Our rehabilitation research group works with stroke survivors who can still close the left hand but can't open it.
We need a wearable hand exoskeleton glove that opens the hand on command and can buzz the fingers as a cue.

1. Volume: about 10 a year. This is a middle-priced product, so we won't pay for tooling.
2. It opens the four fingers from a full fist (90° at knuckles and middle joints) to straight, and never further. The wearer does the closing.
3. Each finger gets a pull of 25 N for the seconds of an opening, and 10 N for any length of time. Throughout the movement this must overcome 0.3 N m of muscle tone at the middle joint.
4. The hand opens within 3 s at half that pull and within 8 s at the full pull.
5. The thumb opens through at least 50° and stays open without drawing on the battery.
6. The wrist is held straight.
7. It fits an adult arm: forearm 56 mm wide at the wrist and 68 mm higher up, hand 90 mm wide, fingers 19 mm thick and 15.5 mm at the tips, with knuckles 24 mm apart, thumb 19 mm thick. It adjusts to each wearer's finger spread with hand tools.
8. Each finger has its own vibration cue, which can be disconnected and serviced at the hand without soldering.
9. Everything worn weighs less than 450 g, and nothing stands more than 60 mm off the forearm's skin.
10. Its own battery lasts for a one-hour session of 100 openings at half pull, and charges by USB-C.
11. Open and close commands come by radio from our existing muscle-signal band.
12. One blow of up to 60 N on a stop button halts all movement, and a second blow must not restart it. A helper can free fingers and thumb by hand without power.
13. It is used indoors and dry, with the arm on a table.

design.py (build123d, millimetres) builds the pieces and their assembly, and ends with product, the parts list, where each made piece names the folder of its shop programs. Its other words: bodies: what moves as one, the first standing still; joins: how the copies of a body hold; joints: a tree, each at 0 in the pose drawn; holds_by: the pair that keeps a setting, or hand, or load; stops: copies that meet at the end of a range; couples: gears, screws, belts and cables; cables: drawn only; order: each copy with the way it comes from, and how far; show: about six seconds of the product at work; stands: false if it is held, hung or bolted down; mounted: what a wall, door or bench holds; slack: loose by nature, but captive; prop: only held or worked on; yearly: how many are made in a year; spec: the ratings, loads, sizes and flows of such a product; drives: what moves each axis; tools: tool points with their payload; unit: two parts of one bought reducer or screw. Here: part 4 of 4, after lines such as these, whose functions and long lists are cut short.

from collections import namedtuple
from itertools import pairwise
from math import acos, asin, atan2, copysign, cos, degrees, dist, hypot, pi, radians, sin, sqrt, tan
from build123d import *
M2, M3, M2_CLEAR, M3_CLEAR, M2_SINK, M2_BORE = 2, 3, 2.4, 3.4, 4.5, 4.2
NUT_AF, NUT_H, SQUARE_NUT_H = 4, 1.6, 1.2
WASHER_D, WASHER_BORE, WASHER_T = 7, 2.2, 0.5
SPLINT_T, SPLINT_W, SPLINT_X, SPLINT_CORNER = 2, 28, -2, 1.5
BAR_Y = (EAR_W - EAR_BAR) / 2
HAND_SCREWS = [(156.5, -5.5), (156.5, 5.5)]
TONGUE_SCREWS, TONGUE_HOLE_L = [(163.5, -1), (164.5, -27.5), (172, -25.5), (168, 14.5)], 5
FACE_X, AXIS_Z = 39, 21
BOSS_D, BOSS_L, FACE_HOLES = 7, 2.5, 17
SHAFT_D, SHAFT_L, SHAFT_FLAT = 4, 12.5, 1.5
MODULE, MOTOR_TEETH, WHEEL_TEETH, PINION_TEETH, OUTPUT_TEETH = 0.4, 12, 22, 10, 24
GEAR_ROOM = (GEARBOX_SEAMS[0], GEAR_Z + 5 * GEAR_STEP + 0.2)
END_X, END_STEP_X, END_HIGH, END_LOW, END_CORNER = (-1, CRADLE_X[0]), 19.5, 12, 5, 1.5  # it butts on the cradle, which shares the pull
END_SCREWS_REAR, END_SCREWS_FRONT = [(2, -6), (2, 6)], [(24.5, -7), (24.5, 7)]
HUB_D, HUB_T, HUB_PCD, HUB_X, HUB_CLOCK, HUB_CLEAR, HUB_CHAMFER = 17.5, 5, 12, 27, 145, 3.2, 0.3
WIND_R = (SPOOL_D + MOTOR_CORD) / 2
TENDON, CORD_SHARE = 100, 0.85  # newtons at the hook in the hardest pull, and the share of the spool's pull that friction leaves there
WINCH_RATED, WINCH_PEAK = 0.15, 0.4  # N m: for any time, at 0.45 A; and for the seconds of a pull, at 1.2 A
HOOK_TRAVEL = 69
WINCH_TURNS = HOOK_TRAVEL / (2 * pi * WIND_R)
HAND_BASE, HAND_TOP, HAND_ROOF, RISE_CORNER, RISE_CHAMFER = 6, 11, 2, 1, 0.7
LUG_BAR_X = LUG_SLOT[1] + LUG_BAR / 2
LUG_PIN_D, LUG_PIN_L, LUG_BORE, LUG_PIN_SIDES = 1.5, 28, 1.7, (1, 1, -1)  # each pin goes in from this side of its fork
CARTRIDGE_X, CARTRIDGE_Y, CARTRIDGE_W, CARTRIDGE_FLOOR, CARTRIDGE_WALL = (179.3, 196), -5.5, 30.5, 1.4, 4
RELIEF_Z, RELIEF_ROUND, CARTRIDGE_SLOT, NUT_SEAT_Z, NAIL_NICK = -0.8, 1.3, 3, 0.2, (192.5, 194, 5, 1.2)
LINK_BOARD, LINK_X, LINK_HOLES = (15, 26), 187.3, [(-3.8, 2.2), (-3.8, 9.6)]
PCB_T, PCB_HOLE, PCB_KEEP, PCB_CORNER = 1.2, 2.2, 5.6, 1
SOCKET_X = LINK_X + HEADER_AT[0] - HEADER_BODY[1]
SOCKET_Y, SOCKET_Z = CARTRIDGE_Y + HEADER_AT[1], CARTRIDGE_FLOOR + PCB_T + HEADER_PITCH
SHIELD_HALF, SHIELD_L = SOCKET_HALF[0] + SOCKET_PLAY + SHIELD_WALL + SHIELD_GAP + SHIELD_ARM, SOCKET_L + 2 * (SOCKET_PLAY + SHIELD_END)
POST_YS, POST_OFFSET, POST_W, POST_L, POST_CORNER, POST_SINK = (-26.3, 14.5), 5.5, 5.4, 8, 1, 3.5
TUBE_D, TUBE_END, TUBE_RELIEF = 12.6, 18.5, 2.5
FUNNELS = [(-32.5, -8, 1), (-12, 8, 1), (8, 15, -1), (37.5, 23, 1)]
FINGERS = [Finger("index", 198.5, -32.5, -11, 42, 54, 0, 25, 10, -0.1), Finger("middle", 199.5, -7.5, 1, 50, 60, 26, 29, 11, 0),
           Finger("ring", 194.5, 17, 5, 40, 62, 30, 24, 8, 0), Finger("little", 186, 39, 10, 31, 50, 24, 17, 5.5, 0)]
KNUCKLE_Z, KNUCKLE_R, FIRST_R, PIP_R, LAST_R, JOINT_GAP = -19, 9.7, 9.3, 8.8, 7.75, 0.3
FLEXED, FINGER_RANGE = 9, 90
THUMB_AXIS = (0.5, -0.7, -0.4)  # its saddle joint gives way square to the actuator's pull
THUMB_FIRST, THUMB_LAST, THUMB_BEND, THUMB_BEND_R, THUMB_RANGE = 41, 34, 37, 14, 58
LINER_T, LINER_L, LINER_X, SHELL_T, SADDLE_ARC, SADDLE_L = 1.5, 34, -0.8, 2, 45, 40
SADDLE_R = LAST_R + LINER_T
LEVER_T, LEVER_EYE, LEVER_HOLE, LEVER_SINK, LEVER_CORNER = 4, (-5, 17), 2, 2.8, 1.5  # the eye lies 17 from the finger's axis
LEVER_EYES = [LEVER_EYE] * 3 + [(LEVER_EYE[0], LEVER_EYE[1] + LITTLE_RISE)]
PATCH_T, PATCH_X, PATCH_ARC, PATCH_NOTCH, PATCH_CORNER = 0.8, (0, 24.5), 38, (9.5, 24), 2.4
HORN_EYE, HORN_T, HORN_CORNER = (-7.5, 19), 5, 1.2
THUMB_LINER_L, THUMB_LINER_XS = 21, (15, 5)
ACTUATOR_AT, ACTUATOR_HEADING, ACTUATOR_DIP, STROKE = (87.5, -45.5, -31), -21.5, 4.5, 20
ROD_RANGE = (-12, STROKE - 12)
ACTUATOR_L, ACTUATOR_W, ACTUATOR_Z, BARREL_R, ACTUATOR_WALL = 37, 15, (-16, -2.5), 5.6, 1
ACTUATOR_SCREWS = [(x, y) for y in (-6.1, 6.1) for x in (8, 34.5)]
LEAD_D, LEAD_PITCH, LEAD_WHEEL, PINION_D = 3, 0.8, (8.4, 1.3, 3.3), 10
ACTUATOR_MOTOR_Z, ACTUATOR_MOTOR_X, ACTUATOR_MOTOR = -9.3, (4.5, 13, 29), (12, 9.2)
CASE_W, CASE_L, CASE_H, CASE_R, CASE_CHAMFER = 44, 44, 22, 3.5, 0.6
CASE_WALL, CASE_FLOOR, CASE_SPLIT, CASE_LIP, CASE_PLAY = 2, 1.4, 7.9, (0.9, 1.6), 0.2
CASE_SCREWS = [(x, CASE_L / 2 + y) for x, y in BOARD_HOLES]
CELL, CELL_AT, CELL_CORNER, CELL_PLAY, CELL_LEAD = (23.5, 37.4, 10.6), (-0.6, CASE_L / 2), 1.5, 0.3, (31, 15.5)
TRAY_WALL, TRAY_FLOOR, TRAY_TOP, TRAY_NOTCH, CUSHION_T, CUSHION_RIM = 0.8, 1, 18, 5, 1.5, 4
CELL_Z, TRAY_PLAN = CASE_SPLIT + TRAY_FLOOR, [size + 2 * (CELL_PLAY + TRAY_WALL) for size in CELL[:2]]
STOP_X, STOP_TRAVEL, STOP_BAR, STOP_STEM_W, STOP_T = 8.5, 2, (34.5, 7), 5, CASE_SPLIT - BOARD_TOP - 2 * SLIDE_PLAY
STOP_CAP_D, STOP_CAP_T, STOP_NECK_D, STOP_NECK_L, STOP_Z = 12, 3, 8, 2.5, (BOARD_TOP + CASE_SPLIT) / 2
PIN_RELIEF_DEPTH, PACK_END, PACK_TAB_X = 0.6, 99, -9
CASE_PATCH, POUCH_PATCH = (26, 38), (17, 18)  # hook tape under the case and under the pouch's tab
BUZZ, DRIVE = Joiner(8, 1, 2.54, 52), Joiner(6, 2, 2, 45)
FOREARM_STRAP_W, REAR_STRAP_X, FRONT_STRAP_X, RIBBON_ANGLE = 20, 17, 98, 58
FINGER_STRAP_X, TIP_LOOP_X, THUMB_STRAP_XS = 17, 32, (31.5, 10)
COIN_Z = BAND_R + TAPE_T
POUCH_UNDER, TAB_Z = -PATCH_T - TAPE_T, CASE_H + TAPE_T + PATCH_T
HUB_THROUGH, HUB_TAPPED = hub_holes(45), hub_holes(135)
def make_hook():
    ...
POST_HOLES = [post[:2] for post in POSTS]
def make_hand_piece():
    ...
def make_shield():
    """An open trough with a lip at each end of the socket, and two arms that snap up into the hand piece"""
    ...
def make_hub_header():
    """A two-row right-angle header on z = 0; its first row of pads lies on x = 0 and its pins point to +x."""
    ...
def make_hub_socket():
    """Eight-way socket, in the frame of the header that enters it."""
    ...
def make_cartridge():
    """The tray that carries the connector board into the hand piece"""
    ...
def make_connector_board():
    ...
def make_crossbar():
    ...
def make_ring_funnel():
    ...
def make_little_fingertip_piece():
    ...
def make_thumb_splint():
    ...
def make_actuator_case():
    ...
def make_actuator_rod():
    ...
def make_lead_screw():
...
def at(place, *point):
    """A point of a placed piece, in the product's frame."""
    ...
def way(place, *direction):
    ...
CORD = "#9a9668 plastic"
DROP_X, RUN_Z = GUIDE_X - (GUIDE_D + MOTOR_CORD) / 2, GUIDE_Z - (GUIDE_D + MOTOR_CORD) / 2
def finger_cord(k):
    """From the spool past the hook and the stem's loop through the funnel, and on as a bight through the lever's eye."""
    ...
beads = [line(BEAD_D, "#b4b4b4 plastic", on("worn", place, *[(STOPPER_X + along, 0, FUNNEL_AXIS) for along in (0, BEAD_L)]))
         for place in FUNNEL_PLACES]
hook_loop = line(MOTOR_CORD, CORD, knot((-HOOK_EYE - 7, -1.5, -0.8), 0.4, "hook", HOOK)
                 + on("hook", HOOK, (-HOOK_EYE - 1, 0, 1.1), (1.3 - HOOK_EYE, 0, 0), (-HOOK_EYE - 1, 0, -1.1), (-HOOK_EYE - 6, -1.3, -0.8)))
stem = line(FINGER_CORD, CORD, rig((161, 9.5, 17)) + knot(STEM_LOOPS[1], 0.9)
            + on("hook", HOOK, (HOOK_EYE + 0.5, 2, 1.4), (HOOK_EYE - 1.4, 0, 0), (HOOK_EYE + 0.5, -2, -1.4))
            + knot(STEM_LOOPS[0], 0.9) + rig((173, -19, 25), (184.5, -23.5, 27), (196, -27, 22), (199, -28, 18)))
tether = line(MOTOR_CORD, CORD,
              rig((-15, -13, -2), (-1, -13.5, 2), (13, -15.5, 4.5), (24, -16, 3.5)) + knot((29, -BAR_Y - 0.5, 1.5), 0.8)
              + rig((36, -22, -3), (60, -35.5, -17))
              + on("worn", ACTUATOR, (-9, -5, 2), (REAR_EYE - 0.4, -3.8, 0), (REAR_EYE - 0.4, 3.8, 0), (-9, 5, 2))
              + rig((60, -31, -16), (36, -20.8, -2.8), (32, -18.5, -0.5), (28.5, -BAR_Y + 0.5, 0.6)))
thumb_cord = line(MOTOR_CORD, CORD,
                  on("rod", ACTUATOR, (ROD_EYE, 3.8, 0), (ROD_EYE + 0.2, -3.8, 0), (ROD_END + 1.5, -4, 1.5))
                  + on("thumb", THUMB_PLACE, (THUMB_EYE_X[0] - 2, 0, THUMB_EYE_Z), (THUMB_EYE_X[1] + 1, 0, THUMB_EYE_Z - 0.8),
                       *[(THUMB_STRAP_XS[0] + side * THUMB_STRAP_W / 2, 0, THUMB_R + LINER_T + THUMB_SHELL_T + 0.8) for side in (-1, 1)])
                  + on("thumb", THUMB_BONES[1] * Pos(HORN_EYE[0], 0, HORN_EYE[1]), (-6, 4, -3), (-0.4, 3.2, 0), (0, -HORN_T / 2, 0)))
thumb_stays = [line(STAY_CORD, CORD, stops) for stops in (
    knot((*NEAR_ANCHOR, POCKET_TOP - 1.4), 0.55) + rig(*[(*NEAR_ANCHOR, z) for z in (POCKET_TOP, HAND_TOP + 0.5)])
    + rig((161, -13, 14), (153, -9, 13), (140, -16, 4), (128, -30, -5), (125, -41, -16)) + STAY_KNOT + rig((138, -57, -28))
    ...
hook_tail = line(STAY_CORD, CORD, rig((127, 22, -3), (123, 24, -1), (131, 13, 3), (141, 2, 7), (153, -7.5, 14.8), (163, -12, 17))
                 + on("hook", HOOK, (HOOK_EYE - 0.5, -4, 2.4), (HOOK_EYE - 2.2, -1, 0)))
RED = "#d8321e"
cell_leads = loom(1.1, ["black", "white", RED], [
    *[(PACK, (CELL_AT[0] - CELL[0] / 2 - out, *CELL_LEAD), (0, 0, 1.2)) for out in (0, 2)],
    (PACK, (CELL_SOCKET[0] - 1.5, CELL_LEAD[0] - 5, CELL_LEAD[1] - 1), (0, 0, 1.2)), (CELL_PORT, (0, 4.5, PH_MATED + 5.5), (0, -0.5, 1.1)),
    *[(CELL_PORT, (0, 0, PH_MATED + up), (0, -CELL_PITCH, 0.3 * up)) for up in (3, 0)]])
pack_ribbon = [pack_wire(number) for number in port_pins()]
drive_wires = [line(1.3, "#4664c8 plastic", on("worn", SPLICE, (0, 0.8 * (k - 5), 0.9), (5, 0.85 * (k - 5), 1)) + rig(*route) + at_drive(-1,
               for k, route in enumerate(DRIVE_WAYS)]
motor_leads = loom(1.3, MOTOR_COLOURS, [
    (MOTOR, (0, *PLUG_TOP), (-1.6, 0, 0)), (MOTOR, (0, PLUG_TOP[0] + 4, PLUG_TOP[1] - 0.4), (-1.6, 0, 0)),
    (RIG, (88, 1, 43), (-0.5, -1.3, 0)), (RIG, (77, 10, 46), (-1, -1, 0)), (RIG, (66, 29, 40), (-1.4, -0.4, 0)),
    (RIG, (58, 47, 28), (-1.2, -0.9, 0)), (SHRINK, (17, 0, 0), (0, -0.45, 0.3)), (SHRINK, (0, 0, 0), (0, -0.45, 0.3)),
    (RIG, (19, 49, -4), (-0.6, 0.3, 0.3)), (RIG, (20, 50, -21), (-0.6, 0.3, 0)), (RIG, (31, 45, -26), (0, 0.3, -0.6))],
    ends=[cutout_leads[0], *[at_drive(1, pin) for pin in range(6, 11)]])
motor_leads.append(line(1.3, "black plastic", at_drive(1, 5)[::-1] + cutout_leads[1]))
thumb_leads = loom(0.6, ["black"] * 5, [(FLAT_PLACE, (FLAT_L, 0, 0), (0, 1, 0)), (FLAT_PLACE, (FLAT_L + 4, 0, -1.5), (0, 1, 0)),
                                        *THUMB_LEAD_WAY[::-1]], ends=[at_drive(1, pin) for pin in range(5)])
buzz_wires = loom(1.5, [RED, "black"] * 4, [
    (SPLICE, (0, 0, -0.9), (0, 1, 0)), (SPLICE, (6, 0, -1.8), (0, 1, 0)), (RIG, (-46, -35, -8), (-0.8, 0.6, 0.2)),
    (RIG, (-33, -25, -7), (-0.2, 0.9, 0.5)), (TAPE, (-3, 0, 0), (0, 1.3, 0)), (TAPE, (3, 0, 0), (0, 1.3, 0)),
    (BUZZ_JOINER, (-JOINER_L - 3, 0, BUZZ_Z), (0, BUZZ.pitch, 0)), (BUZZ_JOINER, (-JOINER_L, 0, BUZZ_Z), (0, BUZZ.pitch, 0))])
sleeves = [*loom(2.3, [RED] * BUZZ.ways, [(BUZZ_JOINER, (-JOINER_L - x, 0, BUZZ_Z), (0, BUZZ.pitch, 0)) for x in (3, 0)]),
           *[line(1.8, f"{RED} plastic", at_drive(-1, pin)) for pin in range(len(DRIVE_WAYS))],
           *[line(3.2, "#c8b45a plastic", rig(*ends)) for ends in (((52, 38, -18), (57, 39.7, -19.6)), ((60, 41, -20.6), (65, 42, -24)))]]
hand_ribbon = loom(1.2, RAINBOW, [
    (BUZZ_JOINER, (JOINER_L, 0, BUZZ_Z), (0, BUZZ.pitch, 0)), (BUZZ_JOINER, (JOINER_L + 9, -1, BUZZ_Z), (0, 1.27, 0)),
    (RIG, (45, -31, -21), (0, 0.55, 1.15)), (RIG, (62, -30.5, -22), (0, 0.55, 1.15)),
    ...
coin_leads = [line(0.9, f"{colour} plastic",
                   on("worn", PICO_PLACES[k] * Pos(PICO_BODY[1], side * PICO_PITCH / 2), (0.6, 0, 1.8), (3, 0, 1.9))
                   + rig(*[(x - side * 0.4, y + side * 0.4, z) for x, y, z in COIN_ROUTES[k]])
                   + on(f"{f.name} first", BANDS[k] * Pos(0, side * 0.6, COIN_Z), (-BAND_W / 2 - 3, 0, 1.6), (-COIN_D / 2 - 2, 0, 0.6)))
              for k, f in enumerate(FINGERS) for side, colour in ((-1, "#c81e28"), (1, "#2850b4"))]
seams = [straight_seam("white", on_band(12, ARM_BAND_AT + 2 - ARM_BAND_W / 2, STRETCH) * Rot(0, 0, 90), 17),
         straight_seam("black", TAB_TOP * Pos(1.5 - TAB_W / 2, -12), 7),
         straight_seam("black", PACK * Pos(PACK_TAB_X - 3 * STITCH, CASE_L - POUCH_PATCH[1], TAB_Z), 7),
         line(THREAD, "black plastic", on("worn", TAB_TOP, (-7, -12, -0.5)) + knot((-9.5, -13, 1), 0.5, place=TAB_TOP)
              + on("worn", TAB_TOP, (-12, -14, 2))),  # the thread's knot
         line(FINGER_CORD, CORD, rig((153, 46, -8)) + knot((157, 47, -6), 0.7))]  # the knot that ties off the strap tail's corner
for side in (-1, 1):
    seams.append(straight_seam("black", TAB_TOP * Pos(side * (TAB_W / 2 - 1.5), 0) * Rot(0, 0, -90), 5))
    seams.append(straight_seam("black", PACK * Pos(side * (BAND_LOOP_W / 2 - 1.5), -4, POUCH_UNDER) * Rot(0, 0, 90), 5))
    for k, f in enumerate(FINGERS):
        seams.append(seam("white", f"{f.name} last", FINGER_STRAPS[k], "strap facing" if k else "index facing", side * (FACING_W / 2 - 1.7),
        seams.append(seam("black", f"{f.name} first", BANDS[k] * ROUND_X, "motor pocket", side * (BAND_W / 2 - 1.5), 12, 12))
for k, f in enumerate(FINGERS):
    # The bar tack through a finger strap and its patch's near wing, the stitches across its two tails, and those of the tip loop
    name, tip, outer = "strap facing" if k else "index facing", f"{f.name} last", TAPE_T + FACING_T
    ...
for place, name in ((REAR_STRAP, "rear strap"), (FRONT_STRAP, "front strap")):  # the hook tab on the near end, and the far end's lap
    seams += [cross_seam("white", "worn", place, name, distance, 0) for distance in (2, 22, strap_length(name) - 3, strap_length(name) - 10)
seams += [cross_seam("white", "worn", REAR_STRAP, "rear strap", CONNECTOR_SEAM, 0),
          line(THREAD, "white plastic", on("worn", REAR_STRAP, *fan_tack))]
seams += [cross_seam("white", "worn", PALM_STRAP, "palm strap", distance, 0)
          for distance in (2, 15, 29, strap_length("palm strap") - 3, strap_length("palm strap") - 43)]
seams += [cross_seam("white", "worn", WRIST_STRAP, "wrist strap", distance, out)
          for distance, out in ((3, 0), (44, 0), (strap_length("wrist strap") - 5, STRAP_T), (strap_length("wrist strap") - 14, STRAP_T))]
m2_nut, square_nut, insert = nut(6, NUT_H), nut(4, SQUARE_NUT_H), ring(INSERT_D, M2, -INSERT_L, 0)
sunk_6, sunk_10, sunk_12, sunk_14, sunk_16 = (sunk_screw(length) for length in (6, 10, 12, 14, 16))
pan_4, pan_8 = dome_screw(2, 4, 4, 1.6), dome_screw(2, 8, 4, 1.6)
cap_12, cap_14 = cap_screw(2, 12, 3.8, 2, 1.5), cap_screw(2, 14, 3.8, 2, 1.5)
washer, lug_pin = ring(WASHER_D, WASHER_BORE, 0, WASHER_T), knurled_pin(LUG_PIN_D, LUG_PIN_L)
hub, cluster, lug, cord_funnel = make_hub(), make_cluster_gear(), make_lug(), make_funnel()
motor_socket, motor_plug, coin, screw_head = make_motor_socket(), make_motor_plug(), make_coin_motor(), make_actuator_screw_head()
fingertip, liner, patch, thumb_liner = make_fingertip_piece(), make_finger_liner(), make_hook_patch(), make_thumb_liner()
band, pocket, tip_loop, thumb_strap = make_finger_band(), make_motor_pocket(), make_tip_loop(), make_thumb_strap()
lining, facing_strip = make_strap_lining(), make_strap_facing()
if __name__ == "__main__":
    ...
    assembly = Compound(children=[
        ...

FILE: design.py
        *[RIG * Pos(x, y, -SPLINT_T) * FLIP * sunk_16 for x, y in END_SCREWS_REAR],  # Long end screw
        *[RIG * Pos(x, y, -SPLINT_T) * FLIP * sunk_10 for x, y in END_SCREWS_FRONT],  # Short end screw
        *[RIG * Pos(x, y, END_HIGH if x < END_STEP_X else END_LOW) * square_nut for x, y in END_SCREWS_REAR + END_SCREWS_FRONT],  # Square nut
        HOOK * make_hook(),  # S-hook-1
        RIG * make_hand_piece(),  # Hand piece-1
        *[RIG * Pos(x, y, HAND_BASE) * pan_8 for x, y in HAND_SCREWS],  # Hand screw
        *[RIG * Pos(x, y, 0) * FLIP * insert for x, y in TONGUE_SCREWS],  # Hand insert
        *[RIG * Pos(x, y, -SPLINT_T) * FLIP * sunk_6 for x, y in TONGUE_SCREWS],  # Tongue screw
        *[place * lug for place in LUG_PLACES],  # Strap lug
        *[place * Pos(0, side * LUG_PIN_L / 2) * Rot(side * 90, 0, 0) * lug_pin for place, side in zip(LUG_PLACES, LUG_PIN_SIDES)],  # Lug pin
        PALM_STRAP * make_palm_strap(),  # Palm strap-1
        PALM_STRAP * make_palm_hook_tab(),  # Palm hook tab-1
        WRIST_STRAP * make_wrist_strap(),  # Wrist strap-1
        WRIST_STRAP * make_wrist_hook_tab(),  # Wrist hook tab-1
        RIG * Pos(0, 0, KNUCKLE_Z) * make_strap_tail(),  # Strap tail-1
        RIG * Pos(SOCKET_X - SHIELD_L, SOCKET_Y, 0) * ROUND_X * make_shield(),  # Socket shield-1
        LINK_HEADER * make_hub_socket(),  # Hub socket-1
        RIG * make_cartridge(),  # Cartridge-1
        LINK * make_connector_board(),  # Connector board-1
        LINK_HEADER * make_hub_header(),  # Hub header-1
        *[place * motor_socket for place in PICO_PLACES],  # Motor socket
        *[place * motor_plug for place in PICO_PLACES],  # Motor plug
        *[LINK * Pos(x, y, PCB_T) * pan_4 for x, y in LINK_HOLES],  # Board screw
        *[LINK * Pos(x, y, NUT_SEAT_Z - NUT_H - CARTRIDGE_FLOOR) * m2_nut for x, y in LINK_HOLES],  # Board nut
        RIG * Pos(0, 0, HAND_TOP) * make_crossbar(),  # Crossbar-1
        *[RIG * Pos(x, y, HAND_TOP) * FLIP * insert for x, y in POST_HOLES],  # Bar insert
        *[RIG * Pos(x, y, POST_SINK - SPLINT_T) * FLIP * cap_12 for x, y in POST_HOLES],  # Bar screw
        *[place * cord_funnel for place, (_, _, side) in zip(FUNNEL_PLACES, FUNNELS) if side > 0],  # Funnel
        FUNNEL_PLACES[2] * make_ring_funnel(),  # Ring funnel-1
        *[place * sunk_14 for place in PIVOT_SCREWS],  # Pivot screw
        *[place * washer for place in LOCK_SCREWS],  # Lock washer
        *[place * Pos(0, 0, WASHER_T) * cap_14 for place in LOCK_SCREWS],  # Lock screw
        *[place * square_nut for place in FUNNEL_NUTS],  # Funnel nut
        *[place * ROUND_X * band for place in BANDS],  # Finger band
        *[place * ROUND_X * pocket for place in BANDS],  # Motor pocket
        *[place * Pos(0, 0, COIN_Z) * coin for place in BANDS],  # Coin motor
        *[place * fingertip for place in SADDLES[:3]],  # Fingertip piece
        SADDLES[3] * make_little_fingertip_piece(),  # Little fingertip piece-1
        *[place * Pos(LINER_X, 0, 0) * liner for place in SADDLES],  # Finger liner
        *[place * ROUND_X * patch for place in SADDLES],  # Hook patch
        *[place * Pos(TIP_LOOP_X, 0, 0) * ROUND_X * tip_loop for place in SADDLES],  # Tip loop
        FINGER_STRAPS[0] * make_index_lining(),  # Index lining-1
        FINGER_STRAPS[0] * make_index_facing(),  # Index facing-1
        *[place * lining for place in FINGER_STRAPS[1:]],  # Strap lining
        *[place * facing_strip for place in FINGER_STRAPS[1:]],  # Strap facing
        THUMB_PLACE * make_thumb_splint(),  # Thumb splint-1
        *[bone * Pos(x, 0, 0) * thumb_liner for bone, x in zip(THUMB_BONES, THUMB_LINER_XS)],  # Thumb liner
        *[bone * Pos(x, 0, 0) * ROUND_X * thumb_strap for bone, x in zip(THUMB_BONES, THUMB_STRAP_XS)],  # Thumb strap
        ACTUATOR * make_actuator_case(),  # Actuator case-1
        *[ACTUATOR * Pos(x, y, ACTUATOR_Z[1]) * screw_head for x, y in ACTUATOR_SCREWS],  # Actuator screw
        ACTUATOR * make_actuator_rod(),  # Actuator rod-1
        ACTUATOR * make_lead_screw(),  # Lead screw-1
        ACTUATOR * make_actuator_pinion(),  # Actuator pinion-1
        ACTUATOR * make_actuator_motor(),  # Actuator motor-1
        ACTUATOR * make_actuator_track(),  # Actuator track-1
        FLAT_PLACE * make_flat_cable(),  # Flat cable-1
        ARM_BAND * make_arm_band(),  # Arm band-1
        ARM_BAND * make_band_hook_tab(),  # Band hook tab-1
        KEEPER * make_harness_keeper(),  # Harness keeper-1
        BAND_LOOP * make_band_loop(),  # Band loop-1
        PACK * Pos(0, CASE_L, 0) * Rot(90, 0, 0) * make_pouch(),  # Pouch-1
        PACK * Pos(PACK_TAB_X, 0, 0) * ROUND_X * make_pouch_tab(),  # Pouch tab-1
        PACK * Pos(PACK_TAB_X, CASE_L - 1 - POUCH_PATCH[1] / 2, TAB_Z - PATCH_T) * make_pouch_patch(),  # Pouch patch-1
        PACK * Pos(0, CASE_L / 2, -PATCH_T) * make_case_patch(),  # Case patch-1
        PACK * make_case(),  # Case-1
        PACK * make_case_lid(),  # Case lid-1
        *[PACK * Pos(x, y, CELL_Z) * FLIP * insert for x, y in CASE_SCREWS],  # Lid insert
        *[PACK * Pos(x, y, 0) * FLIP * sunk_12 for x, y in CASE_SCREWS],  # Case screw
        BOARD * make_controller_board(),  # Controller board-1
        PORT * make_harness_header(),  # Harness header-1
        PORT * make_harness_plug(),  # Harness plug-1
        SWITCH * make_stop_switch(),  # Stop switch-1
        SWITCH * make_stop_slider(),  # Stop slider-1
        STOP * make_stop_button(),  # Stop button-1
        CELL_PORT * make_cell_socket(),  # Cell socket-1
        CELL_PORT * make_cell_plug(),  # Cell plug-1
        PACK * make_cell_tray(),  # Cell tray-1
        PACK * Pos(*CELL_AT, CELL_Z) * make_cell(),  # Cell-1
        PACK * Pos(*CELL_AT, CASE_H - CASE_FLOOR - CUSHION_T) * make_cell_cushion(),  # Cell cushion-1
        BUZZ_JOINER * joiner_plug(BUZZ),  # In-line plug-1
        BUZZ_JOINER * joiner_socket(BUZZ),  # In-line socket-1
        DRIVE_JOINER * joiner_plug(DRIVE),  # Drive plug-1
        DRIVE_JOINER * joiner_socket(DRIVE),  # Drive socket-1
        SPLICE * sleeve(12, 5, 9),  # Splice sleeve-1
        TAPE * sleeve(12.5, 3, 7),  # Harness tape-1
        SHRINK * Pos(8.5, 0, 0) * sleeve(4.8, 4.2, 17),  # Lead sleeve-1
    ])


# ======================================================================== Product


def copies(name, count):
    return [f"{name}-{k + 1}" for k in range(count)]


def made(folder, material, finish, **more):
    return {"folder": folder, "material": material, "finish": finish, **more}


def part_of(unit, material, finish, grams, **more):
    return {"bought": unit, "material": material, "finish": finish, "grams": grams, **more}


def thread(d, pitch, start, end):
    return {"male": False, "d": d, "pitch": pitch, "from": list(start), "to": list(end)}


def put(names, direction=None, travel=20, **more):
    names = [names] if isinstance(names, str) else names
    return {"put": names, **({"from": list(direction), "travel": travel} if direction else {}), **more}


GEARMOTOR = "DC gear motor 25D 12 V 1.8 A with 46.85:1 spur gearbox and 48-count encoder, without end cap"
LINEAR = "linear actuator 12 V 45 N, 20 mm stroke, with gearbox, lead screw, slide potentiometer and flat cable"
STOP_SWITCH = "right-angle slide switch with detent, 2 poles, 2 mm travel, 30 V 0.1 A"
BUZZ_PAIR, DRIVE_PAIR = (f"keyed, latching in-line wire connector {j.rows} x {j.ways}, {j.pitch} mm, 2 A" for j in (BUZZ, DRIVE))
DUMMY = "jointed fitting dummy of a left arm and hand"
SQUARE_NUT = part_of("DIN 562 square nut M2", "stainless steel 304", "stainless steel", 0.13,
                     threads=[thread(M2, 0.4, (0, 0, 0), (0, 0, SQUARE_NUT_H))])
WHITE, BLACK, TEAL, BLUE = "#f0ece2 plastic", "#141414 plastic", "#0a6e87 plastic", "#232396 plastic"
BEIGE, WOVEN, GREEN, ROYAL = "#c8b478 plastic", "#a58c82 plastic", "#1e5a3c plastic", "#1e32b4 plastic"
BONES = [f"{f.name.capitalize()} {bone}" for f in FINGERS for bone in ("first bone", "last bones")]
PROP = ["Arm", *BONES, "Thumb"]
X, Y, Z = (1, 0, 0), (0, 1, 0), (0, 0, 1)
UP, DOWN, AHEAD, BACK = way(RIG, *Z), -way(RIG, *Z), way(RIG, *X), -way(RIG, *X)
FOLLOW = FINGER_RANGE / (360 * WINCH_TURNS)
WINCH_RANGE = (-FLEXED / FOLLOW, (FINGER_RANGE - FLEXED) / FOLLOW)
SPOOL_PULL, THUMB_PULL, STRAP_PULL, STOP_BLOW = round(1000 * WINCH_PEAK / WIND_R), 45, 60, 60  # newtons at most
HOOK_PULL = round(CORD_SHARE * SPOOL_PULL)
FINGER_PULL = TENDON / 2  # a quarter while the stem runs; half when it has run out against a stiff pair of fingers
THUMB_FOLLOW = THUMB_RANGE / STROKE
LININGS, FACINGS = ["Index lining-1", *copies("Strap lining", 3)], ["Index facing-1", *copies("Strap facing", 3)]
FUNNEL_COPIES = ["Funnel-1", "Funnel-2", "Ring funnel-1", "Funnel-3"]
TIPS = [*copies("Fingertip piece", 3), "Little fingertip piece-1"]
CLUSTERS = ["Fourth gear", "Third gear", "Second gear", "First gear"]
GEARS = [("winch", "Output shaft-1", OUTPUT_TEETH), *[(name.lower(), f"{name}-1", WHEEL_TEETH) for name in CLUSTERS], ("rotor", "Rotor-1", 0)]
GEARMOTOR_PARTS = ["Gearbox-1", "Motor can-1", "Encoder board-1", "Encoder plug-1", *[copy for _, copy, _ in GEARS], "Encoder magnet-1"]
ACTUATOR_PARTS = ["Actuator case-1", *copies("Actuator screw", 4), "Actuator rod-1", "Lead screw-1", "Actuator pinion-1",
                  "Actuator motor-1", "Actuator track-1", "Flat cable-1"]
PACK_OUT = way(PACK, 0, 0, 1)


def hinge(name, body, moves, place, axis, **more):
    return {"name": name, "type": "hinge", "on": body, "moves": moves, "at": list(place.position),
            "axis": list(way(place, *axis).normalized()), **more}


def opened(share):
    """Winch and hook with so much of the cord wound in."""
    return {"winch": WINCH_RANGE[1] - share * 360 * WINCH_TURNS, "hook": share * HOOK_TRAVEL}


def finger_bodies(k):
    name, n = FINGERS[k].name, k + 1
    return {f"{name} first": [f"{BONES[2 * k]}-1", f"Finger band-{n}", f"Motor pocket-{n}", f"Coin motor-{n}"],
            f"{name} last": [f"{BONES[2 * k + 1]}-1", LININGS[k], FACINGS[k], TIPS[k], f"Finger liner-{n}",
                             f"Hook patch-{n}", f"Tip loop-{n}"]}


def finger_joins(k):
    band, tip, patch = f"Finger band-{k + 1}", TIPS[k], f"Hook patch-{k + 1}"
    return [[band, f"{BONES[2 * k]}-1", "clamp"], [f"Motor pocket-{k + 1}", band, "sew"], [f"Coin motor-{k + 1}", band, "glue"],
            [f"Finger liner-{k + 1}", tip, "glue"], [patch, tip, "glue"], [f"Tip loop-{k + 1}", tip, "glue"],
            [FACINGS[k], LININGS[k], "sew"], [LININGS[k], patch, "sew"], [LININGS[k], f"{BONES[2 * k + 1]}-1", "clamp"]]


def finger_joints(k):
    name, limits = FINGERS[k].name, [-FLEXED, FINGER_RANGE - FLEXED]
    return [hinge(f"{name} MCP", "worn", f"{name} first", FIRST_BONES[k], Y, range=limits),
            hinge(f"{name} PIP", f"{name} first", f"{name} last", LAST_BONES[k], (FINGERS[k].skew, 1, 0), range=limits)]


product = {
    "name": "Tendon-driven hand orthosis with finger vibration",
    "yearly": 10,
    "stands": False,
    "mounted": ["Splint-1"],
    "pieces": {
        **{name: {"bought": DUMMY, "prop": True, "material": "foam", "finish": "#b07c50 plastic"} for name in PROP},
        "Splint": made("splint", "aluminium 6061-T6", "aluminium",
                       threads=[thread(M2, 0.4, (x, y, 0), (x, y, -SPLINT_T)) for x, y in HAND_SCREWS]),
        "Pad": made("pad", "foam", BLACK),
        "Rear strap": made("rear_strap", "fabric", BEIGE),
        "Front strap": made("front_strap", "fabric", BEIGE),
        "Rear hook tab": made("rear_hook_tab", "fabric", BLACK),
        "Front hook tab": made("front_hook_tab", "fabric", BLACK),
        "Cradle": made("cradle", "PETG", ROYAL),
        "Fairlead pin": part_of("hardened dowel pin 2 x 16, ISO 8734 C1", "stainless steel 420", "stainless steel", 0.4),
        "Encoder guard": made("encoder_guard", "PETG", ROYAL),
        "Guard insert": {"bought": "INSERT M2x3"},
        "Guard screw": {"bought": "ISO10642 M2x6", "finish": "stainless steel"},
        "Motor bracket": made("motor_bracket", "aluminium 5052-H32", "aluminium"),
        "Gearbox": part_of(GEARMOTOR, "zinc", "zinc steel", 27,
                           threads=[thread(M3, 0.5, (0, y, 0), (0, y, GEAR_ROOM[0])) for y in (-FACE_HOLES / 2, FACE_HOLES / 2)]),
        "Motor can": part_of(GEARMOTOR, "steel DC01", "zinc steel", 38),
        "Thermal cut-out": part_of("bimetal thermal cut-out 50 C, normally closed, 2 A", "PPS-GF40", BLACK, 0.5),
        "Encoder board": part_of(GEARMOTOR, "FR4", GREEN, 1.5),
        "Encoder plug": part_of(GEARMOTOR, "PA6", WHITE, 0.5),
        "Output shaft": part_of(GEARMOTOR, "steel C45", "steel", 3),
        **{name: part_of(GEARMOTOR, "sintered steel", "blackened steel", 0.8) for name in CLUSTERS},
        "Rotor": part_of(GEARMOTOR, "copper", "copper", 23),
        "Encoder magnet": part_of(GEARMOTOR, "ferrite", BLACK, 2),
        # Face, set and hub screws and the winch's nuts turn or shake: they go in with medium threadlocker
        "Face screw": {"bought": "ISO7380 M3x6", "finish": "stainless steel"},
        "Bracket screw": {"bought": "ISO10642 M2x12", "finish": "stainless steel"},
        "Bracket nut": {"bought": "ISO4032 M2", "finish": "stainless steel"},
        "Hub": made("hub", "aluminium 6061-T6", "aluminium",
                    threads=[*[thread(M3, 0.5, (x, y, 0), (x, y, HUB_T)) for x, y in HUB_TAPPED],
                             thread(M3, 0.5, (HUB_D / 2, 0, HUB_T / 2), (SHAFT_D / 2, 0, HUB_T / 2))]),
        "Set screw": {"bought": "ISO4026 M3x6", "finish": "blackened steel"},
        "Hub screw": {"bought": "ISO7380 M3x10", "finish": "stainless steel"},
        "Spool": made("spool", "stainless steel 303", "stainless steel"),
        "Cord winding": part_of("braided polyethylene cord 0.8 mm, 600 N", "cord", CORD, 0.1),
        "End bracket": made("end_bracket", "PETG", "#14401e plastic"),
        "Bearing outer ring": {"bought": "BEARING 683"},
        "Bearing inner ring": {"bought": "BEARING 683"},
        "Guide pin": part_of("hardened dowel pin 3 x 24 with one knurled end", "stainless steel 420", "stainless steel", 1.3),
        "Long end screw": {"bought": "ISO10642 M2x16", "finish": "stainless steel"},
        "Short end screw": {"bought": "ISO10642 M2x10", "finish": "stainless steel"},
        "Square nut": SQUARE_NUT,
        "S-hook": made("s_hook", "stainless spring steel 301", "stainless steel"),
        "Hand piece": made("hand_piece", "PETG", WHITE),
        "Hand screw": {"bought": "ISO7045 M2x8", "finish": "stainless steel"},
        "Hand insert": {"bought": "INSERT M2x3"},
        "Tongue screw": {"bought": "ISO10642 M2x6", "finish": "stainless steel"},
        "Strap lug": made("strap_lug", "PETG", "#e6b4aa plastic"),
        "Lug pin": part_of("hinge pin 1.5 x 28 with one knurled end", "stainless steel 303", "stainless steel", 0.4),
        "Palm strap": made("palm_strap", "fabric", WOVEN),
        "Palm hook tab": made("palm_hook_tab", "fabric", BLACK),
        "Wrist strap": made("wrist_strap", "fabric", WOVEN),
        "Wrist hook tab": made("wrist_hook_tab", "fabric", BLACK),
        "Strap tail": made("strap_tail", "fabric", WOVEN),
        "Socket shield": made("socket_shield", "PETG", WHITE),
        "Hub socket": part_of("socket 2 x 4, 2.54 mm, 3 A", "PBT-GF30", BLACK, 0.6),
        "Cartridge": made("cartridge", "PETG", BLACK),
        "Connector board": made("connector_board", "FR4", GREEN),
        "Hub header": part_of("right-angle pin header 2 x 4, 2.54 mm, 3 A", "brass C260", BLACK, 0.6),
        "Motor socket": part_of("PicoBlade right-angle header, 2-way, 1 A", "PA6", WHITE, 0.1),
        "Motor plug": part_of("PicoBlade plug, 2-way, 1 A", "PA6", WHITE, 0.1),
        "Board screw": {"bought": "ISO7045 M2x4"},
        "Board nut": {"bought": "ISO4032 M2"},
        "Crossbar": made("crossbar", "PLA", WHITE),
        "Bar insert": {"bought": "INSERT M2x3"},
        "Bar screw": {"bought": "ISO4762 M2x12"},
        "Funnel": made("funnel", "PLA", BLACK),
        "Ring funnel": made("ring_funnel", "PLA", BLACK),
        "Pivot screw": {"bought": "ISO10642 M2x14", "finish": "stainless steel"},
        "Lock washer": part_of("wide washer 2.2 x 7 x 0.5", "stainless steel 304", "stainless steel", 0.14),
        "Lock screw": {"bought": "ISO4762 M2x14", "finish": "blackened steel"},
        "Funnel nut": SQUARE_NUT,
        "Finger band": made("finger_band", "fabric", "#ddd6b9 plastic"),
        "Motor pocket": made("motor_pocket", "fabric", WHITE),
        "Coin motor": part_of("coin vibration motor 10 x 3, 3 V 80 mA", "stainless steel 304", "stainless steel", 1),
        "Fingertip piece": made("fingertip_piece", "resin", TEAL),
        "Little fingertip piece": made("little_fingertip_piece", "resin", TEAL),
        "Finger liner": made("finger_liner", "foam", BLACK),
        "Hook patch": made("hook_patch", "fabric", "#d2d7cd plastic"),
        "Tip loop": made("tip_loop", "fabric", BLUE),
        "Index lining": made("index_lining", "fabric", "#bdb4b4 plastic"),
        "Index facing": made("index_facing", "fabric", BLUE),
        "Strap lining": made("strap_lining", "fabric", "#bdb4b4 plastic"),
        "Strap facing": made("strap_facing", "fabric", BLUE),
        "Thumb splint": made("thumb_splint", "resin", TEAL),
        "Thumb liner": made("thumb_liner", "foam", BLACK),
        "Thumb strap": made("thumb_strap", "fabric", "#1e1e19 plastic"),
        "Actuator case": part_of(LINEAR, "PA6-GF30", BLACK, 5),
        "Actuator screw": part_of(LINEAR, "steel C45", "zinc steel", 0.025),
        "Actuator rod": part_of(LINEAR, "PA6-GF30", BLACK, 1.5),
        "Lead screw": part_of(LINEAR, "stainless steel 303", "steel", 2.3),
        "Actuator pinion": part_of(LINEAR, "brass C360", "brass", 1),
        "Actuator motor": part_of(LINEAR, "steel DC01", "zinc steel", 8.5),
        "Actuator track": part_of(LINEAR, "FR4", GREEN, 0.3),
        "Flat cable": part_of(LINEAR, "PET", "#6e3208 plastic", 0.2, flexible=True),
        "Arm band": made("arm_band", "fabric", "#0c0c0a plastic"),
        "Band hook tab": made("band_hook_tab", "fabric", BLACK),
        "Harness keeper": made("harness_keeper", "fabric", BLACK),
        "Band loop": made("band_loop", "fabric", WHITE),
        "Pouch": made("pouch", "fabric", WHITE),
        "Pouch tab": made("pouch_tab", "fabric", WHITE),
        "Pouch patch": made("pouch_patch", "fabric", "#ddd6b9 plastic"),
        "Case patch": made("case_patch", "fabric", BLACK),
        "Case": made("case", "PETG", BLACK),
        "Case lid": made("case_lid", "PETG", BLACK),
        "Lid insert": {"bought": "INSERT M2x3"},
        "Case screw": {"bought": "ISO10642 M2x12"},
        "Controller board": made("controller_board", "FR4", GREEN),
        "Harness header": part_of("shrouded, keyed side-entry header 2 x 10, 2 mm, 3 A, without pin 8", "PA6-GF30", BLACK, 1.5),
        "Harness plug": part_of("keyed, latching crimp plug 2 x 10, 2 mm, 3 A, way 8 blanked", "PA6", BLACK, 1.8),
        "Stop switch": part_of(STOP_SWITCH, "PA6", BLACK, 0.6),
        "Stop slider": part_of(STOP_SWITCH, "PA6", BLACK, 0.05),
        "Stop button": made("stop_button", "resin", f"{RED} plastic"),
        "Cell socket": part_of("JST PH top-entry header, 3-way, 2 A", "PA6", WHITE, 0.2),
        "Cell plug": part_of("JST PH plug, 3-way, 2 A", "PA6", WHITE, 0.2),
        "Cell tray": made("cell_tray", "PETG", BLACK),
        "Cell cushion": made("cell_cushion", "foam", BLACK),
        "Cell": part_of("lithium polymer battery 3S 11.1 V 180 mAh 20C with protection, balancer and thermistor",
                        "aluminium", "aluminium", 17),
        "In-line plug": part_of(BUZZ_PAIR, "PA6", BLACK, 0.8),
        "In-line socket": part_of(BUZZ_PAIR, "PA6", BLACK, 1.2),
        "Drive plug": part_of(DRIVE_PAIR, "PA6", BLACK, 0.8),
        "Drive socket": part_of(DRIVE_PAIR, "PA6", BLACK, 1.2),
        "Splice sleeve": part_of("heat-shrink sleeve 12 mm", "rubber", "#c8321e plastic", 0.2),
        "Harness tape": part_of("harness tape 7 mm", "rubber", BLACK, 0.1),
        "Lead sleeve": part_of("heat-shrink sleeve 6 mm", "rubber", BLACK, 0.1),
    },
    "bodies": {
        "worn": ["Splint-1"],
        "winch": ["Output shaft-1", *copies("Hub", 2), *copies("Set screw", 2), *copies("Hub screw", 2), "Spool-1",
                  "Cord winding-1", "Bearing inner ring-1"],
        **{name: [copy] for name, copy, _ in GEARS[1:-1]},
        "rotor": ["Rotor-1", "Encoder magnet-1"],
        "hook": ["S-hook-1"],
        **{name: parts for k in range(4) for name, parts in finger_bodies(k).items()},
        "thumb": ["Thumb-1", "Thumb splint-1", *copies("Thumb liner", 2), *copies("Thumb strap", 2)],
        "rod": ["Actuator rod-1"],
        "lead screw": ["Lead screw-1"],
        "actuator pinion": ["Actuator pinion-1"],
        "stop button": ["Stop button-1", "Stop slider-1"],
    },
    # "press" is also a plug in its contact springs and a heat-set insert
    # "clamp" and "tie" are straps and bands that close on themselves: forearm straps and arm band by their hook tabs, the narrow ones
    #   as two-sided hook and loop tape
    # Hook and loop holds 0.1 N a mm2 in shear. The palm strap is sewn round its near lug; at the far one it is drawn tight by its tail
    #   and closes on its own loop face, as the wrist strap does at its lug: 75 N each, for 30 N in a leg
    # A finger strap's near end is bar-tacked to one wing of its hook patch; its free end grips the other wing and the crown with 26 N
    # The case's hook patch grips the pouch's loop lining with 99 N, and so takes a blow on the stop button
    "joins": [
        ["Pad-1", "Splint-1", "glue"], ["Pad-1", "Hand piece-1", "glue"],
        ["Cord winding-1", "Spool-1", "linked"], ["Guide pin-1", "End bracket-1", "press"],
        ["Bearing outer ring-1", "End bracket-1", "press"], ["Bearing inner ring-1", "Spool-1", "press"],
        ["Thermal cut-out-1", "Motor can-1", "glue"], *[[insert_copy, "Encoder guard-1", "press"] for insert_copy in copies("Guard insert", 2)],
        *[[f"{name}-1", "Rear strap-1", "sew"] for name in ("In-line socket", "Drive socket", "Rear hook tab")],
        ["Front hook tab-1", "Front strap-1", "sew"], ["Band hook tab-1", "Arm band-1", "sew"], ["Harness keeper-1", "Arm band-1", "sew"],
        *[[pin, "Hand piece-1", "press"] for pin in copies("Lug pin", 3)],
        ["Palm strap-1", "Strap lug-1", "sew"], ["Palm strap-1", "Strap lug-2", "tie"], ["Wrist strap-1", "Strap lug-3", "tie"],
        ["Palm hook tab-1", "Palm strap-1", "sew"], ["Wrist hook tab-1", "Wrist strap-1", "sew"],
        ["Wrist strap-1", "Palm strap-1", "sew"], ["Strap tail-1", "Palm strap-1", "sew"],
        ["Socket shield-1", "Hand piece-1", "snap"], ["Cartridge-1", "Hand piece-1", "snap"],
        *[[insert_copy, "Hand piece-1", "press"] for insert_copy in copies("Hand insert", 4)],
        ["Hub header-1", "Connector board-1", "solder"], ["Hub header-1", "Hub socket-1", "press"],
        *[[socket, "Connector board-1", "solder"] for socket in copies("Motor socket", 4)],
        *[[plug, socket, "press"] for plug, socket in zip(copies("Motor plug", 4), copies("Motor socket", 4))],
        *[[insert_copy, "Crossbar-1", "press"] for insert_copy in copies("Bar insert", 4)],
        *[join for k in range(4) for join in finger_joins(k)],
        *[[name, "Thumb splint-1", "glue"] for name in copies("Thumb liner", 2)],
        *[[name, other, kind] for name in copies("Thumb strap", 2) for other, kind in (("Thumb splint-1", "tie"), ("Thumb-1", "clamp"))],
        *[[f"{name}-1", "Arm-1", "clamp"] for name in ("Rear strap", "Front strap", "Arm band")],
        ["Band loop-1", "Arm band-1", "sew"], ["Pouch-1", "Band loop-1", "sew"], ["Pouch tab-1", "Pouch-1", "sew"],
        ["Pouch-1", "Case-1", "clamp"], ["Case patch-1", "Case-1", "glue"], ["Pouch patch-1", "Pouch-1", "sew"],
        *[[insert_copy, "Case lid-1", "press"] for insert_copy in copies("Lid insert", 4)],
        ["Harness header-1", "Controller board-1", "solder"], ["Stop switch-1", "Controller board-1", "solder"],
        ["Cell socket-1", "Controller board-1", "solder"], ["Cell plug-1", "Cell socket-1", "press"],
        ["Cell cushion-1", "Case lid-1", "glue"], ["Harness plug-1", "Harness header-1", "snap"],
    ],
    "joints": [
        hinge("winch", "worn", "winch", MOTOR, Z, range=list(WINCH_RANGE)),
        *[hinge(name, "worn", name, stage, Z) for (name, _, _), stage in zip(GEARS[1:], STAGES)],
        {"name": "hook", "type": "slide", "on": "worn", "moves": "hook", "at": list(HOOK.position), "slack": True,
         "axis": list(-way(HOOK_WAY, *X)), "range": [0, HOOK_TRAVEL]},
        # The finger and thumb joints are the wearer's own; the fingers' end joints are splinted
        *[joint for k in range(4) for joint in finger_joints(k)],
        {"name": "thumb actuator", "type": "slide", "on": "worn", "moves": "rod", "at": list(at(ACTUATOR, ACTUATOR_L, 0, 0)),
         "axis": list(-way(ACTUATOR, *X)), "range": list(ROD_RANGE)},
        hinge("lead screw", "worn", "lead screw", ACTUATOR, X),
        hinge("actuator pinion", "worn", "actuator pinion", ACTUATOR * Pos(0, 0, ACTUATOR_MOTOR_Z), X),
        hinge("thumb", "worn", "thumb", THUMB_PLACE, THUMB_AXIS, range=[THUMB_FOLLOW * end for end in ROD_RANGE]),
        {"name": "stop", "type": "slide", "on": "worn", "moves": "stop button", "at": list(at(STOP, 0, CASE_L - CASE_WALL, 0)),
         "axis": list(-way(STOP, *Y)), "range": [0, STOP_TRAVEL], "holds_by": ["Stop slider-1", "Stop switch-1"]},
    ],
    "couples": [
        *[{"follows": name, "drive": before, "ratio": -teeth / (MOTOR_TEETH if name == "rotor" else PINION_TEETH),
           "between": [copy, other], "unit": True} for (before, other, teeth), (name, copy, _) in pairwise(GEARS)],
        # Cords only pull: the wearer closes the hand. Their lever arms fall from 34 to 11 at the knuckle and from 16 to 9 at the
        #   middle joint as a finger bends, and the running cords let a slack finger go ahead of a stiff one. Ratios are means
        *[{"follows": f"{f.name} {joint}", "drive": "winch", "ratio": FOLLOW, "cable": True} for f in FINGERS for joint in ("MCP", "PIP")],
        {"follows": "lead screw", "drive": "thumb actuator", "ratio": 360 / LEAD_PITCH,
         "between": ["Lead screw-1", "Actuator rod-1"], "unit": True},
        {"follows": "actuator pinion", "drive": "lead screw", "ratio": -LEAD_WHEEL[0] / PINION_D,
         "between": ["Actuator pinion-1", "Lead screw-1"], "unit": True},
        {"follows": "thumb", "drive": "thumb actuator", "ratio": THUMB_FOLLOW, "cable": True},
    ],
    "stops": [*[{"joint": "thumb actuator", "at": end, "between": ["Actuator rod-1", "Actuator case-1"]} for end in ROD_RANGE],
              *[{"joint": "stop", "at": end, "between": ["Stop button-1", "Case-1"]} for end in (0, STOP_TRAVEL)],
              {"joint": "hook", "at": HOOK_TRAVEL, "between": ["S-hook-1", "Fairlead pin-1"]}],

    "drives": [
        # 100 N at the hook is 0.34 N m on the spool's 2.9 mm, and 1.02 A. The controller holds the pull to that by the current it reads;
        #   the bridge's own limit, the peak, backs it (the motor stalls at 0.63 N m).
        # The speed is the free one. With 1.2 ohm in cell, bridge and wires the whole stroke of 1363 degrees takes 2.4 s against 50 N and
        #   5.5 s against 100 N, 6.8 s on a low cell. The high limit lasts until the encoder reads open, or stands for 0.5 s; 8 s at most.
        # Then it falls to the rated current, 1.4 W in the can. That holds the open hand against the whole 100 N, since the friction
        #   of cords and gears, which a pull must overcome, then helps: 100 N x 0.85 x 2.9 x 0.7 x 0.7 is 0.12 N m
        {"joint": "winch", "by": ["Gearbox-1", "Output shaft-1"], "rated": WINCH_RATED, "peak": WINCH_PEAK, "speed": 900, "brake": False},
        {"joint": "thumb actuator", "by": ["Actuator case-1", "Actuator rod-1"], "rated": 30, "peak": THUMB_PULL, "speed": 15},
    ],
    # No payload is rated, since the grip is the wearer's; this is the pull at each fingertip that the winch holds at its rated torque
    "tools": [{"on": TIPS[k], "at": list(at(saddle, SADDLE_L, 0, SADDLE_R)), "payload_kg": 0.3}
              for k, saddle in enumerate(SADDLES)],
    # Rails: VBAT, 11.1 V and 3.6 A at most, from the cell through a 2 A fuse (cell leads); VSYS, VBAT behind the power switch's transistor;
    #   +3V3, 2 A, from a step-down converter on VSYS; VM and VBUZZ, VSYS and +3V3 behind the two transistors that the stop switch gates.
    # Charging: USB-C, 5 V, into a step-up charger for three cells at 0.18 A; it reads the cell's thermistor and is off while the pack is on.
    # Winch motor, 1.8 A at stall: H-bridge on VM, limited to 1.2 A or 0.45 A, its current read by the controller; pack ribbon, drive wires,
    #   drive connector, red and black motor leads, with the 50 C cut-out on the can in the red one.
    # Winch encoder, 3.5 to 20 V, 10 mA: VSYS, so that it counts on through a stop, and two counter inputs behind diodes; the same way,
    #   by the green, blue, yellow and white motor leads. There is no homing run. After switching on, with the fingers hooked in, the
    #   winch only jogs while the fitter holds the command; the straight hand that the fitter confirms is the zero of the stroke.
    #   It pays out with less current than its own friction takes, so only as the fingers draw, and no turn goes slack on the spool.
    #   The fairlead pin is the hard stop behind the stroke.
    # Thumb motor, 0.21 A at stall: second H-bridge on VM; pack ribbon, drive wires, drive connector, thumb leads, flat cable.
    # Thumb potentiometer: +3V3 and an analogue input; the same way, by the other three cores.
    # Four coin motors, 80 mA each: VBUZZ, a low-side transistor and a diode each; pack ribbon, buzz wires, in-line connector,
    #   hand ribbon, hub socket, connector board, coin leads.
    # The stop button takes VM and VBUZZ away, and the fingers' pull then turns the spur gears back. A second blow changes nothing: only
    #   a pull on the cap releases it, and the drives then wait for a new command. The tails of stem and tether free fingers and thumb.
    # With the vibration, the 2 Wh cell gives 120 grasps against 50 N in a session of an hour, or 70 against 100 N.
    # There is no brake and no fan. Open and close commands come by radio from a muscle-signal band, which is a product of its own.
    "cables": [*[finger_cord(k) for k in range(4)], hook_loop, hook_tail, stem, tether, thumb_cord, *thumb_stays, *cell_leads, *pack_ribbon,
               *beads, *drive_wires, *motor_leads, *thumb_leads, *buzz_wires, *sleeves, *hand_ribbon, *coin_leads, *seams],
    "order": [
        {"group": "winch", "steps": [
            put(GEARMOTOR_PARTS), put("Thermal cut-out-1", way(CUTOUT, *Y)), put("Motor bracket-1", BACK), put(copies("Face screw", 2), BACK),
            put("Hub-1", BACK), put("Set screw-1", way(DRIVE_HUB, *X)), put("Hub-2", BACK), put(copies("Hub screw", 2), BACK)]},
        # The spool is pressed into its bearing on the bench, with the inner ring on a sleeve that passes the upright's shoulder.
        #   Its stub later slides into the hub, and its set screw is tightened once the end bracket is screwed down
        {"group": "end", "steps": [
            put("End bracket-1"), put("Guide pin-1", Y, 30), put(["Bearing outer ring-1", "Bearing inner ring-1"], AHEAD, 30),
            put("Spool-1", AHEAD, 30), put("Cord winding-1", in_place="wound")]},
        {"group": "guard", "steps": [put("Encoder guard-1"), put(copies("Guard insert", 2), DOWN)]},
        {"group": "shield", "steps": [put("Socket shield-1"), put("Hub socket-1", UP)]},  # its ribbon is through the tunnel by now
        {"group": "cartridge", "steps": [
            put("Connector board-1"), put(["Hub header-1", *copies("Motor socket", 4)], UP), put("Cartridge-1", DOWN),
            put(copies("Board nut", 2), DOWN), put(copies("Board screw", 2), UP)]},
        {"group": "bar", "steps": [
            put("Crossbar-1"), put(copies("Bar insert", 4), DOWN), put(FUNNEL_COPIES, UP), put(copies("Lock washer", 4), UP),
            put(copies("Pivot screw", 4) + copies("Lock screw", 4), UP), put(copies("Funnel nut", 8), DOWN)]},
        {"group": "hand", "steps": [
            put("Hand piece-1"), put(copies("Hand insert", 4), DOWN), put("@shield", DOWN), put(copies("Strap lug", 3), UP),
            *[put(f"Lug pin-{k + 1}", way(LUG_PLACES[k], 0, side, 0), 35) for k, side in enumerate(LUG_PIN_SIDES)],
            put("@bar", UP), put(copies("Bar screw", 4), DOWN), put("@cartridge", AHEAD, 40), put(copies("Motor plug", 4), AHEAD)]},
        {"group": "splint", "steps": [
            put("Splint-1"), put("Cradle-1", UP), put("Fairlead pin-1", UP), put("@winch", UP, 40),
            put(["Bracket nut-1", "Bracket nut-3"], (0, -1, 0)), put(["Bracket nut-2", "Bracket nut-4"], Y),
            put(copies("Bracket screw", 4), DOWN), put("@guard", AHEAD, 30), put(copies("Guard screw", 2), DOWN), put("@end", BACK, 40),
            put(["Square nut-1", "Square nut-2"], UP), put("Square nut-3", (0, -1, 0)), put("Square nut-4", Y),
            put(copies("Long end screw", 2) + copies("Short end screw", 2), DOWN), put("Set screw-2", way(DRIVE_HUB, *X)),
            put("@hand", UP, 30), put(copies("Hand screw", 2), UP), put(copies("Tongue screw", 4), DOWN), put("Pad-1", DOWN)]},
        {"group": "board", "steps": [
            put("Controller board-1"), put(["Harness header-1", "Cell socket-1"], PACK_OUT),
            put(["Stop switch-1", "Stop slider-1"], PACK_OUT)]},
        {"group": "lid", "steps": [put("Case lid-1"), put([*copies("Lid insert", 4), "Cell cushion-1"], -PACK_OUT)]},
        {"group": "pack", "steps": [
            put("Case-1"), put("@board", PACK_OUT, 30), put("Stop button-1", PACK_OUT), put("Cell tray-1", PACK_OUT),
            put("Cell-1", PACK_OUT), put("Cell plug-1", PACK_OUT), put("@lid", PACK_OUT, 30), put(copies("Case screw", 4), -PACK_OUT),
            put("Case patch-1", -PACK_OUT), put("Pouch-1", in_place="wound"), put("Pouch patch-1", PACK_OUT),
            put("Pouch tab-1", in_place="wound"), put("Harness plug-1", way(PACK, *X))]},
        *[{"group": f"{f.name} tip", "steps": [
            put(TIPS[k]), put(f"Finger liner-{k + 1}", -way(SADDLES[k], *Z)),
            put(f"Hook patch-{k + 1}", in_place="wound")]} for k, f in enumerate(FINGERS)],
        {"group": "thumb", "steps": [
            put("Thumb splint-1"), *[put(f"Thumb liner-{k + 1}", -way(bone, *Z)) for k, bone in enumerate(THUMB_BONES)]]},
        put("@splint"),
        put([f"{name}-1" for name in PROP], DOWN, 80),
        put(["In-line plug-1", "In-line socket-1"], -way(BUZZ_JOINER, *X), 50),
        put(["Drive plug-1", "Drive socket-1"], way(DRIVE_JOINER, *Z), 30),
        put(["Rear strap-1", "Front strap-1", "Palm strap-1"], in_place="threaded"),
        put(["Rear hook tab-1", "Front hook tab-1", "Wrist strap-1", "Strap tail-1"], in_place="threaded"),
        put(["Palm hook tab-1", "Wrist hook tab-1"], in_place="threaded"),
        put(copies("Finger band", 4), in_place="wound"), *[put(f"Coin motor-{k + 1}", way(place, *X), 30) for k, place in enumerate(BANDS)],
        *[put(name, in_place="wound") for name in copies("Motor pocket", 4)],
        *[put(f"@{f.name} tip", way(SADDLES[k], *Z), 30) for k, f in enumerate(FINGERS)],
        put(copies("Tip loop", 4), in_place="wound"), put(LININGS, in_place="wound"), put(FACINGS, in_place="wound"),
        put("@thumb", way(THUMB_PLACE, *Z), 30), put(copies("Thumb strap", 2), in_place="wound"),
        put(ACTUATOR_PARTS, way(ACTUATOR, 0, -1, 0), 30),
        put("Arm band-1", in_place="wound"), put(["Band hook tab-1", "Band loop-1"], in_place="threaded"), put("@pack", PACK_OUT, 30),
        put("Harness keeper-1", way(KEEPER, *Y)),
        put(["Splice sleeve-1", "Harness tape-1", "Lead sleeve-1"], in_place="wound"), put("S-hook-1", UP),
    ],
    "show": [
        {"move": opened(0.05), "seconds": 1.7},
        {"move": {**opened(1), "thumb actuator": ROD_RANGE[1]}, "seconds": 2.2},
        {"move": {**opened(0.3), "thumb actuator": ROD_RANGE[0]}, "seconds": 1.8},
        {"move": {**opened(1 - FLEXED / FINGER_RANGE), "thumb actuator": 0}, "seconds": 1.3},
    ],
    "spec": {
        "grams": 365,
        "volts": 11.1,
        # A finger's 10 N for any time at the winch's rated torque; its 25 N only for the seconds of a pull, at the winch's peak
        "work": [{"drive": "winch", "by": "motor", "out": "middle PIP", "travel": FINGER_RANGE, "newtons": pull * LEVER_EYE[1],
                  "rated": 1000 * torque} for pull, torque in ((10, WINCH_RATED), (TENDON / 4, WINCH_PEAK))],
        "loads": [
            {"on": "Spool-1", "newtons": SPOOL_PULL, "way": list(DOWN), "at": list(at(RIG, DROP_X, 0, AXIS_Z))},
            {"on": "Guide pin-1", "newtons": round(hypot(SPOOL_PULL, HOOK_PULL)), "way": list((UP + AHEAD).normalized())},
            {"on": "Fairlead pin-1", "newtons": HOOK_PULL, "way": list(BACK)},
            {"on": "Stop button-1", "newtons": STOP_BLOW, "way": list(-way(STOP, *Y)),
             "at": list(at(STOP, 0, CASE_L + STOP_TRAVEL + STOP_NECK_L + STOP_CAP_T, 0))},
            *[{"on": "Splint-1", "newtons": 1.9 * STRAP_PULL, "way": list(way(RIG, 0, -0.6, -0.8)), "at": list(at(RIG, x, -BAR_Y, 0))}
              for x in (REAR_STRAP_X, FRONT_STRAP_X)],  # a strap turns back round its bar
            {"on": "Thumb splint-1", "newtons": THUMB_PULL, "way": list(-way(THUMB_PLACE, *X)),
             "at": list(at(THUMB_BONES[1], HORN_EYE[0], 0, HORN_EYE[1]))},
            *[{"on": f"Strap lug-{k + 1}", "newtons": STRAP_PULL, "way": list(way(place, *X)), "at": list(at(place, LUG_BAR_X, 0, 0))}
              for k, place in enumerate(LUG_PLACES)],
            *[{"on": name, "newtons": FINGER_PULL, "way": list(DOWN), "at": list(at(place, TUBE_END, 0, 0))}
              for name, place in zip(FUNNEL_COPIES, FUNNEL_PLACES)],
            *[{"on": TIPS[k], "newtons": FINGER_PULL, "way": list(-way(saddle, *X)),
               "at": list(at(saddle, LEVER_EYES[k][0], 0, LEVER_EYES[k][1]))} for k, saddle in enumerate(SADDLES)]],
    },
}
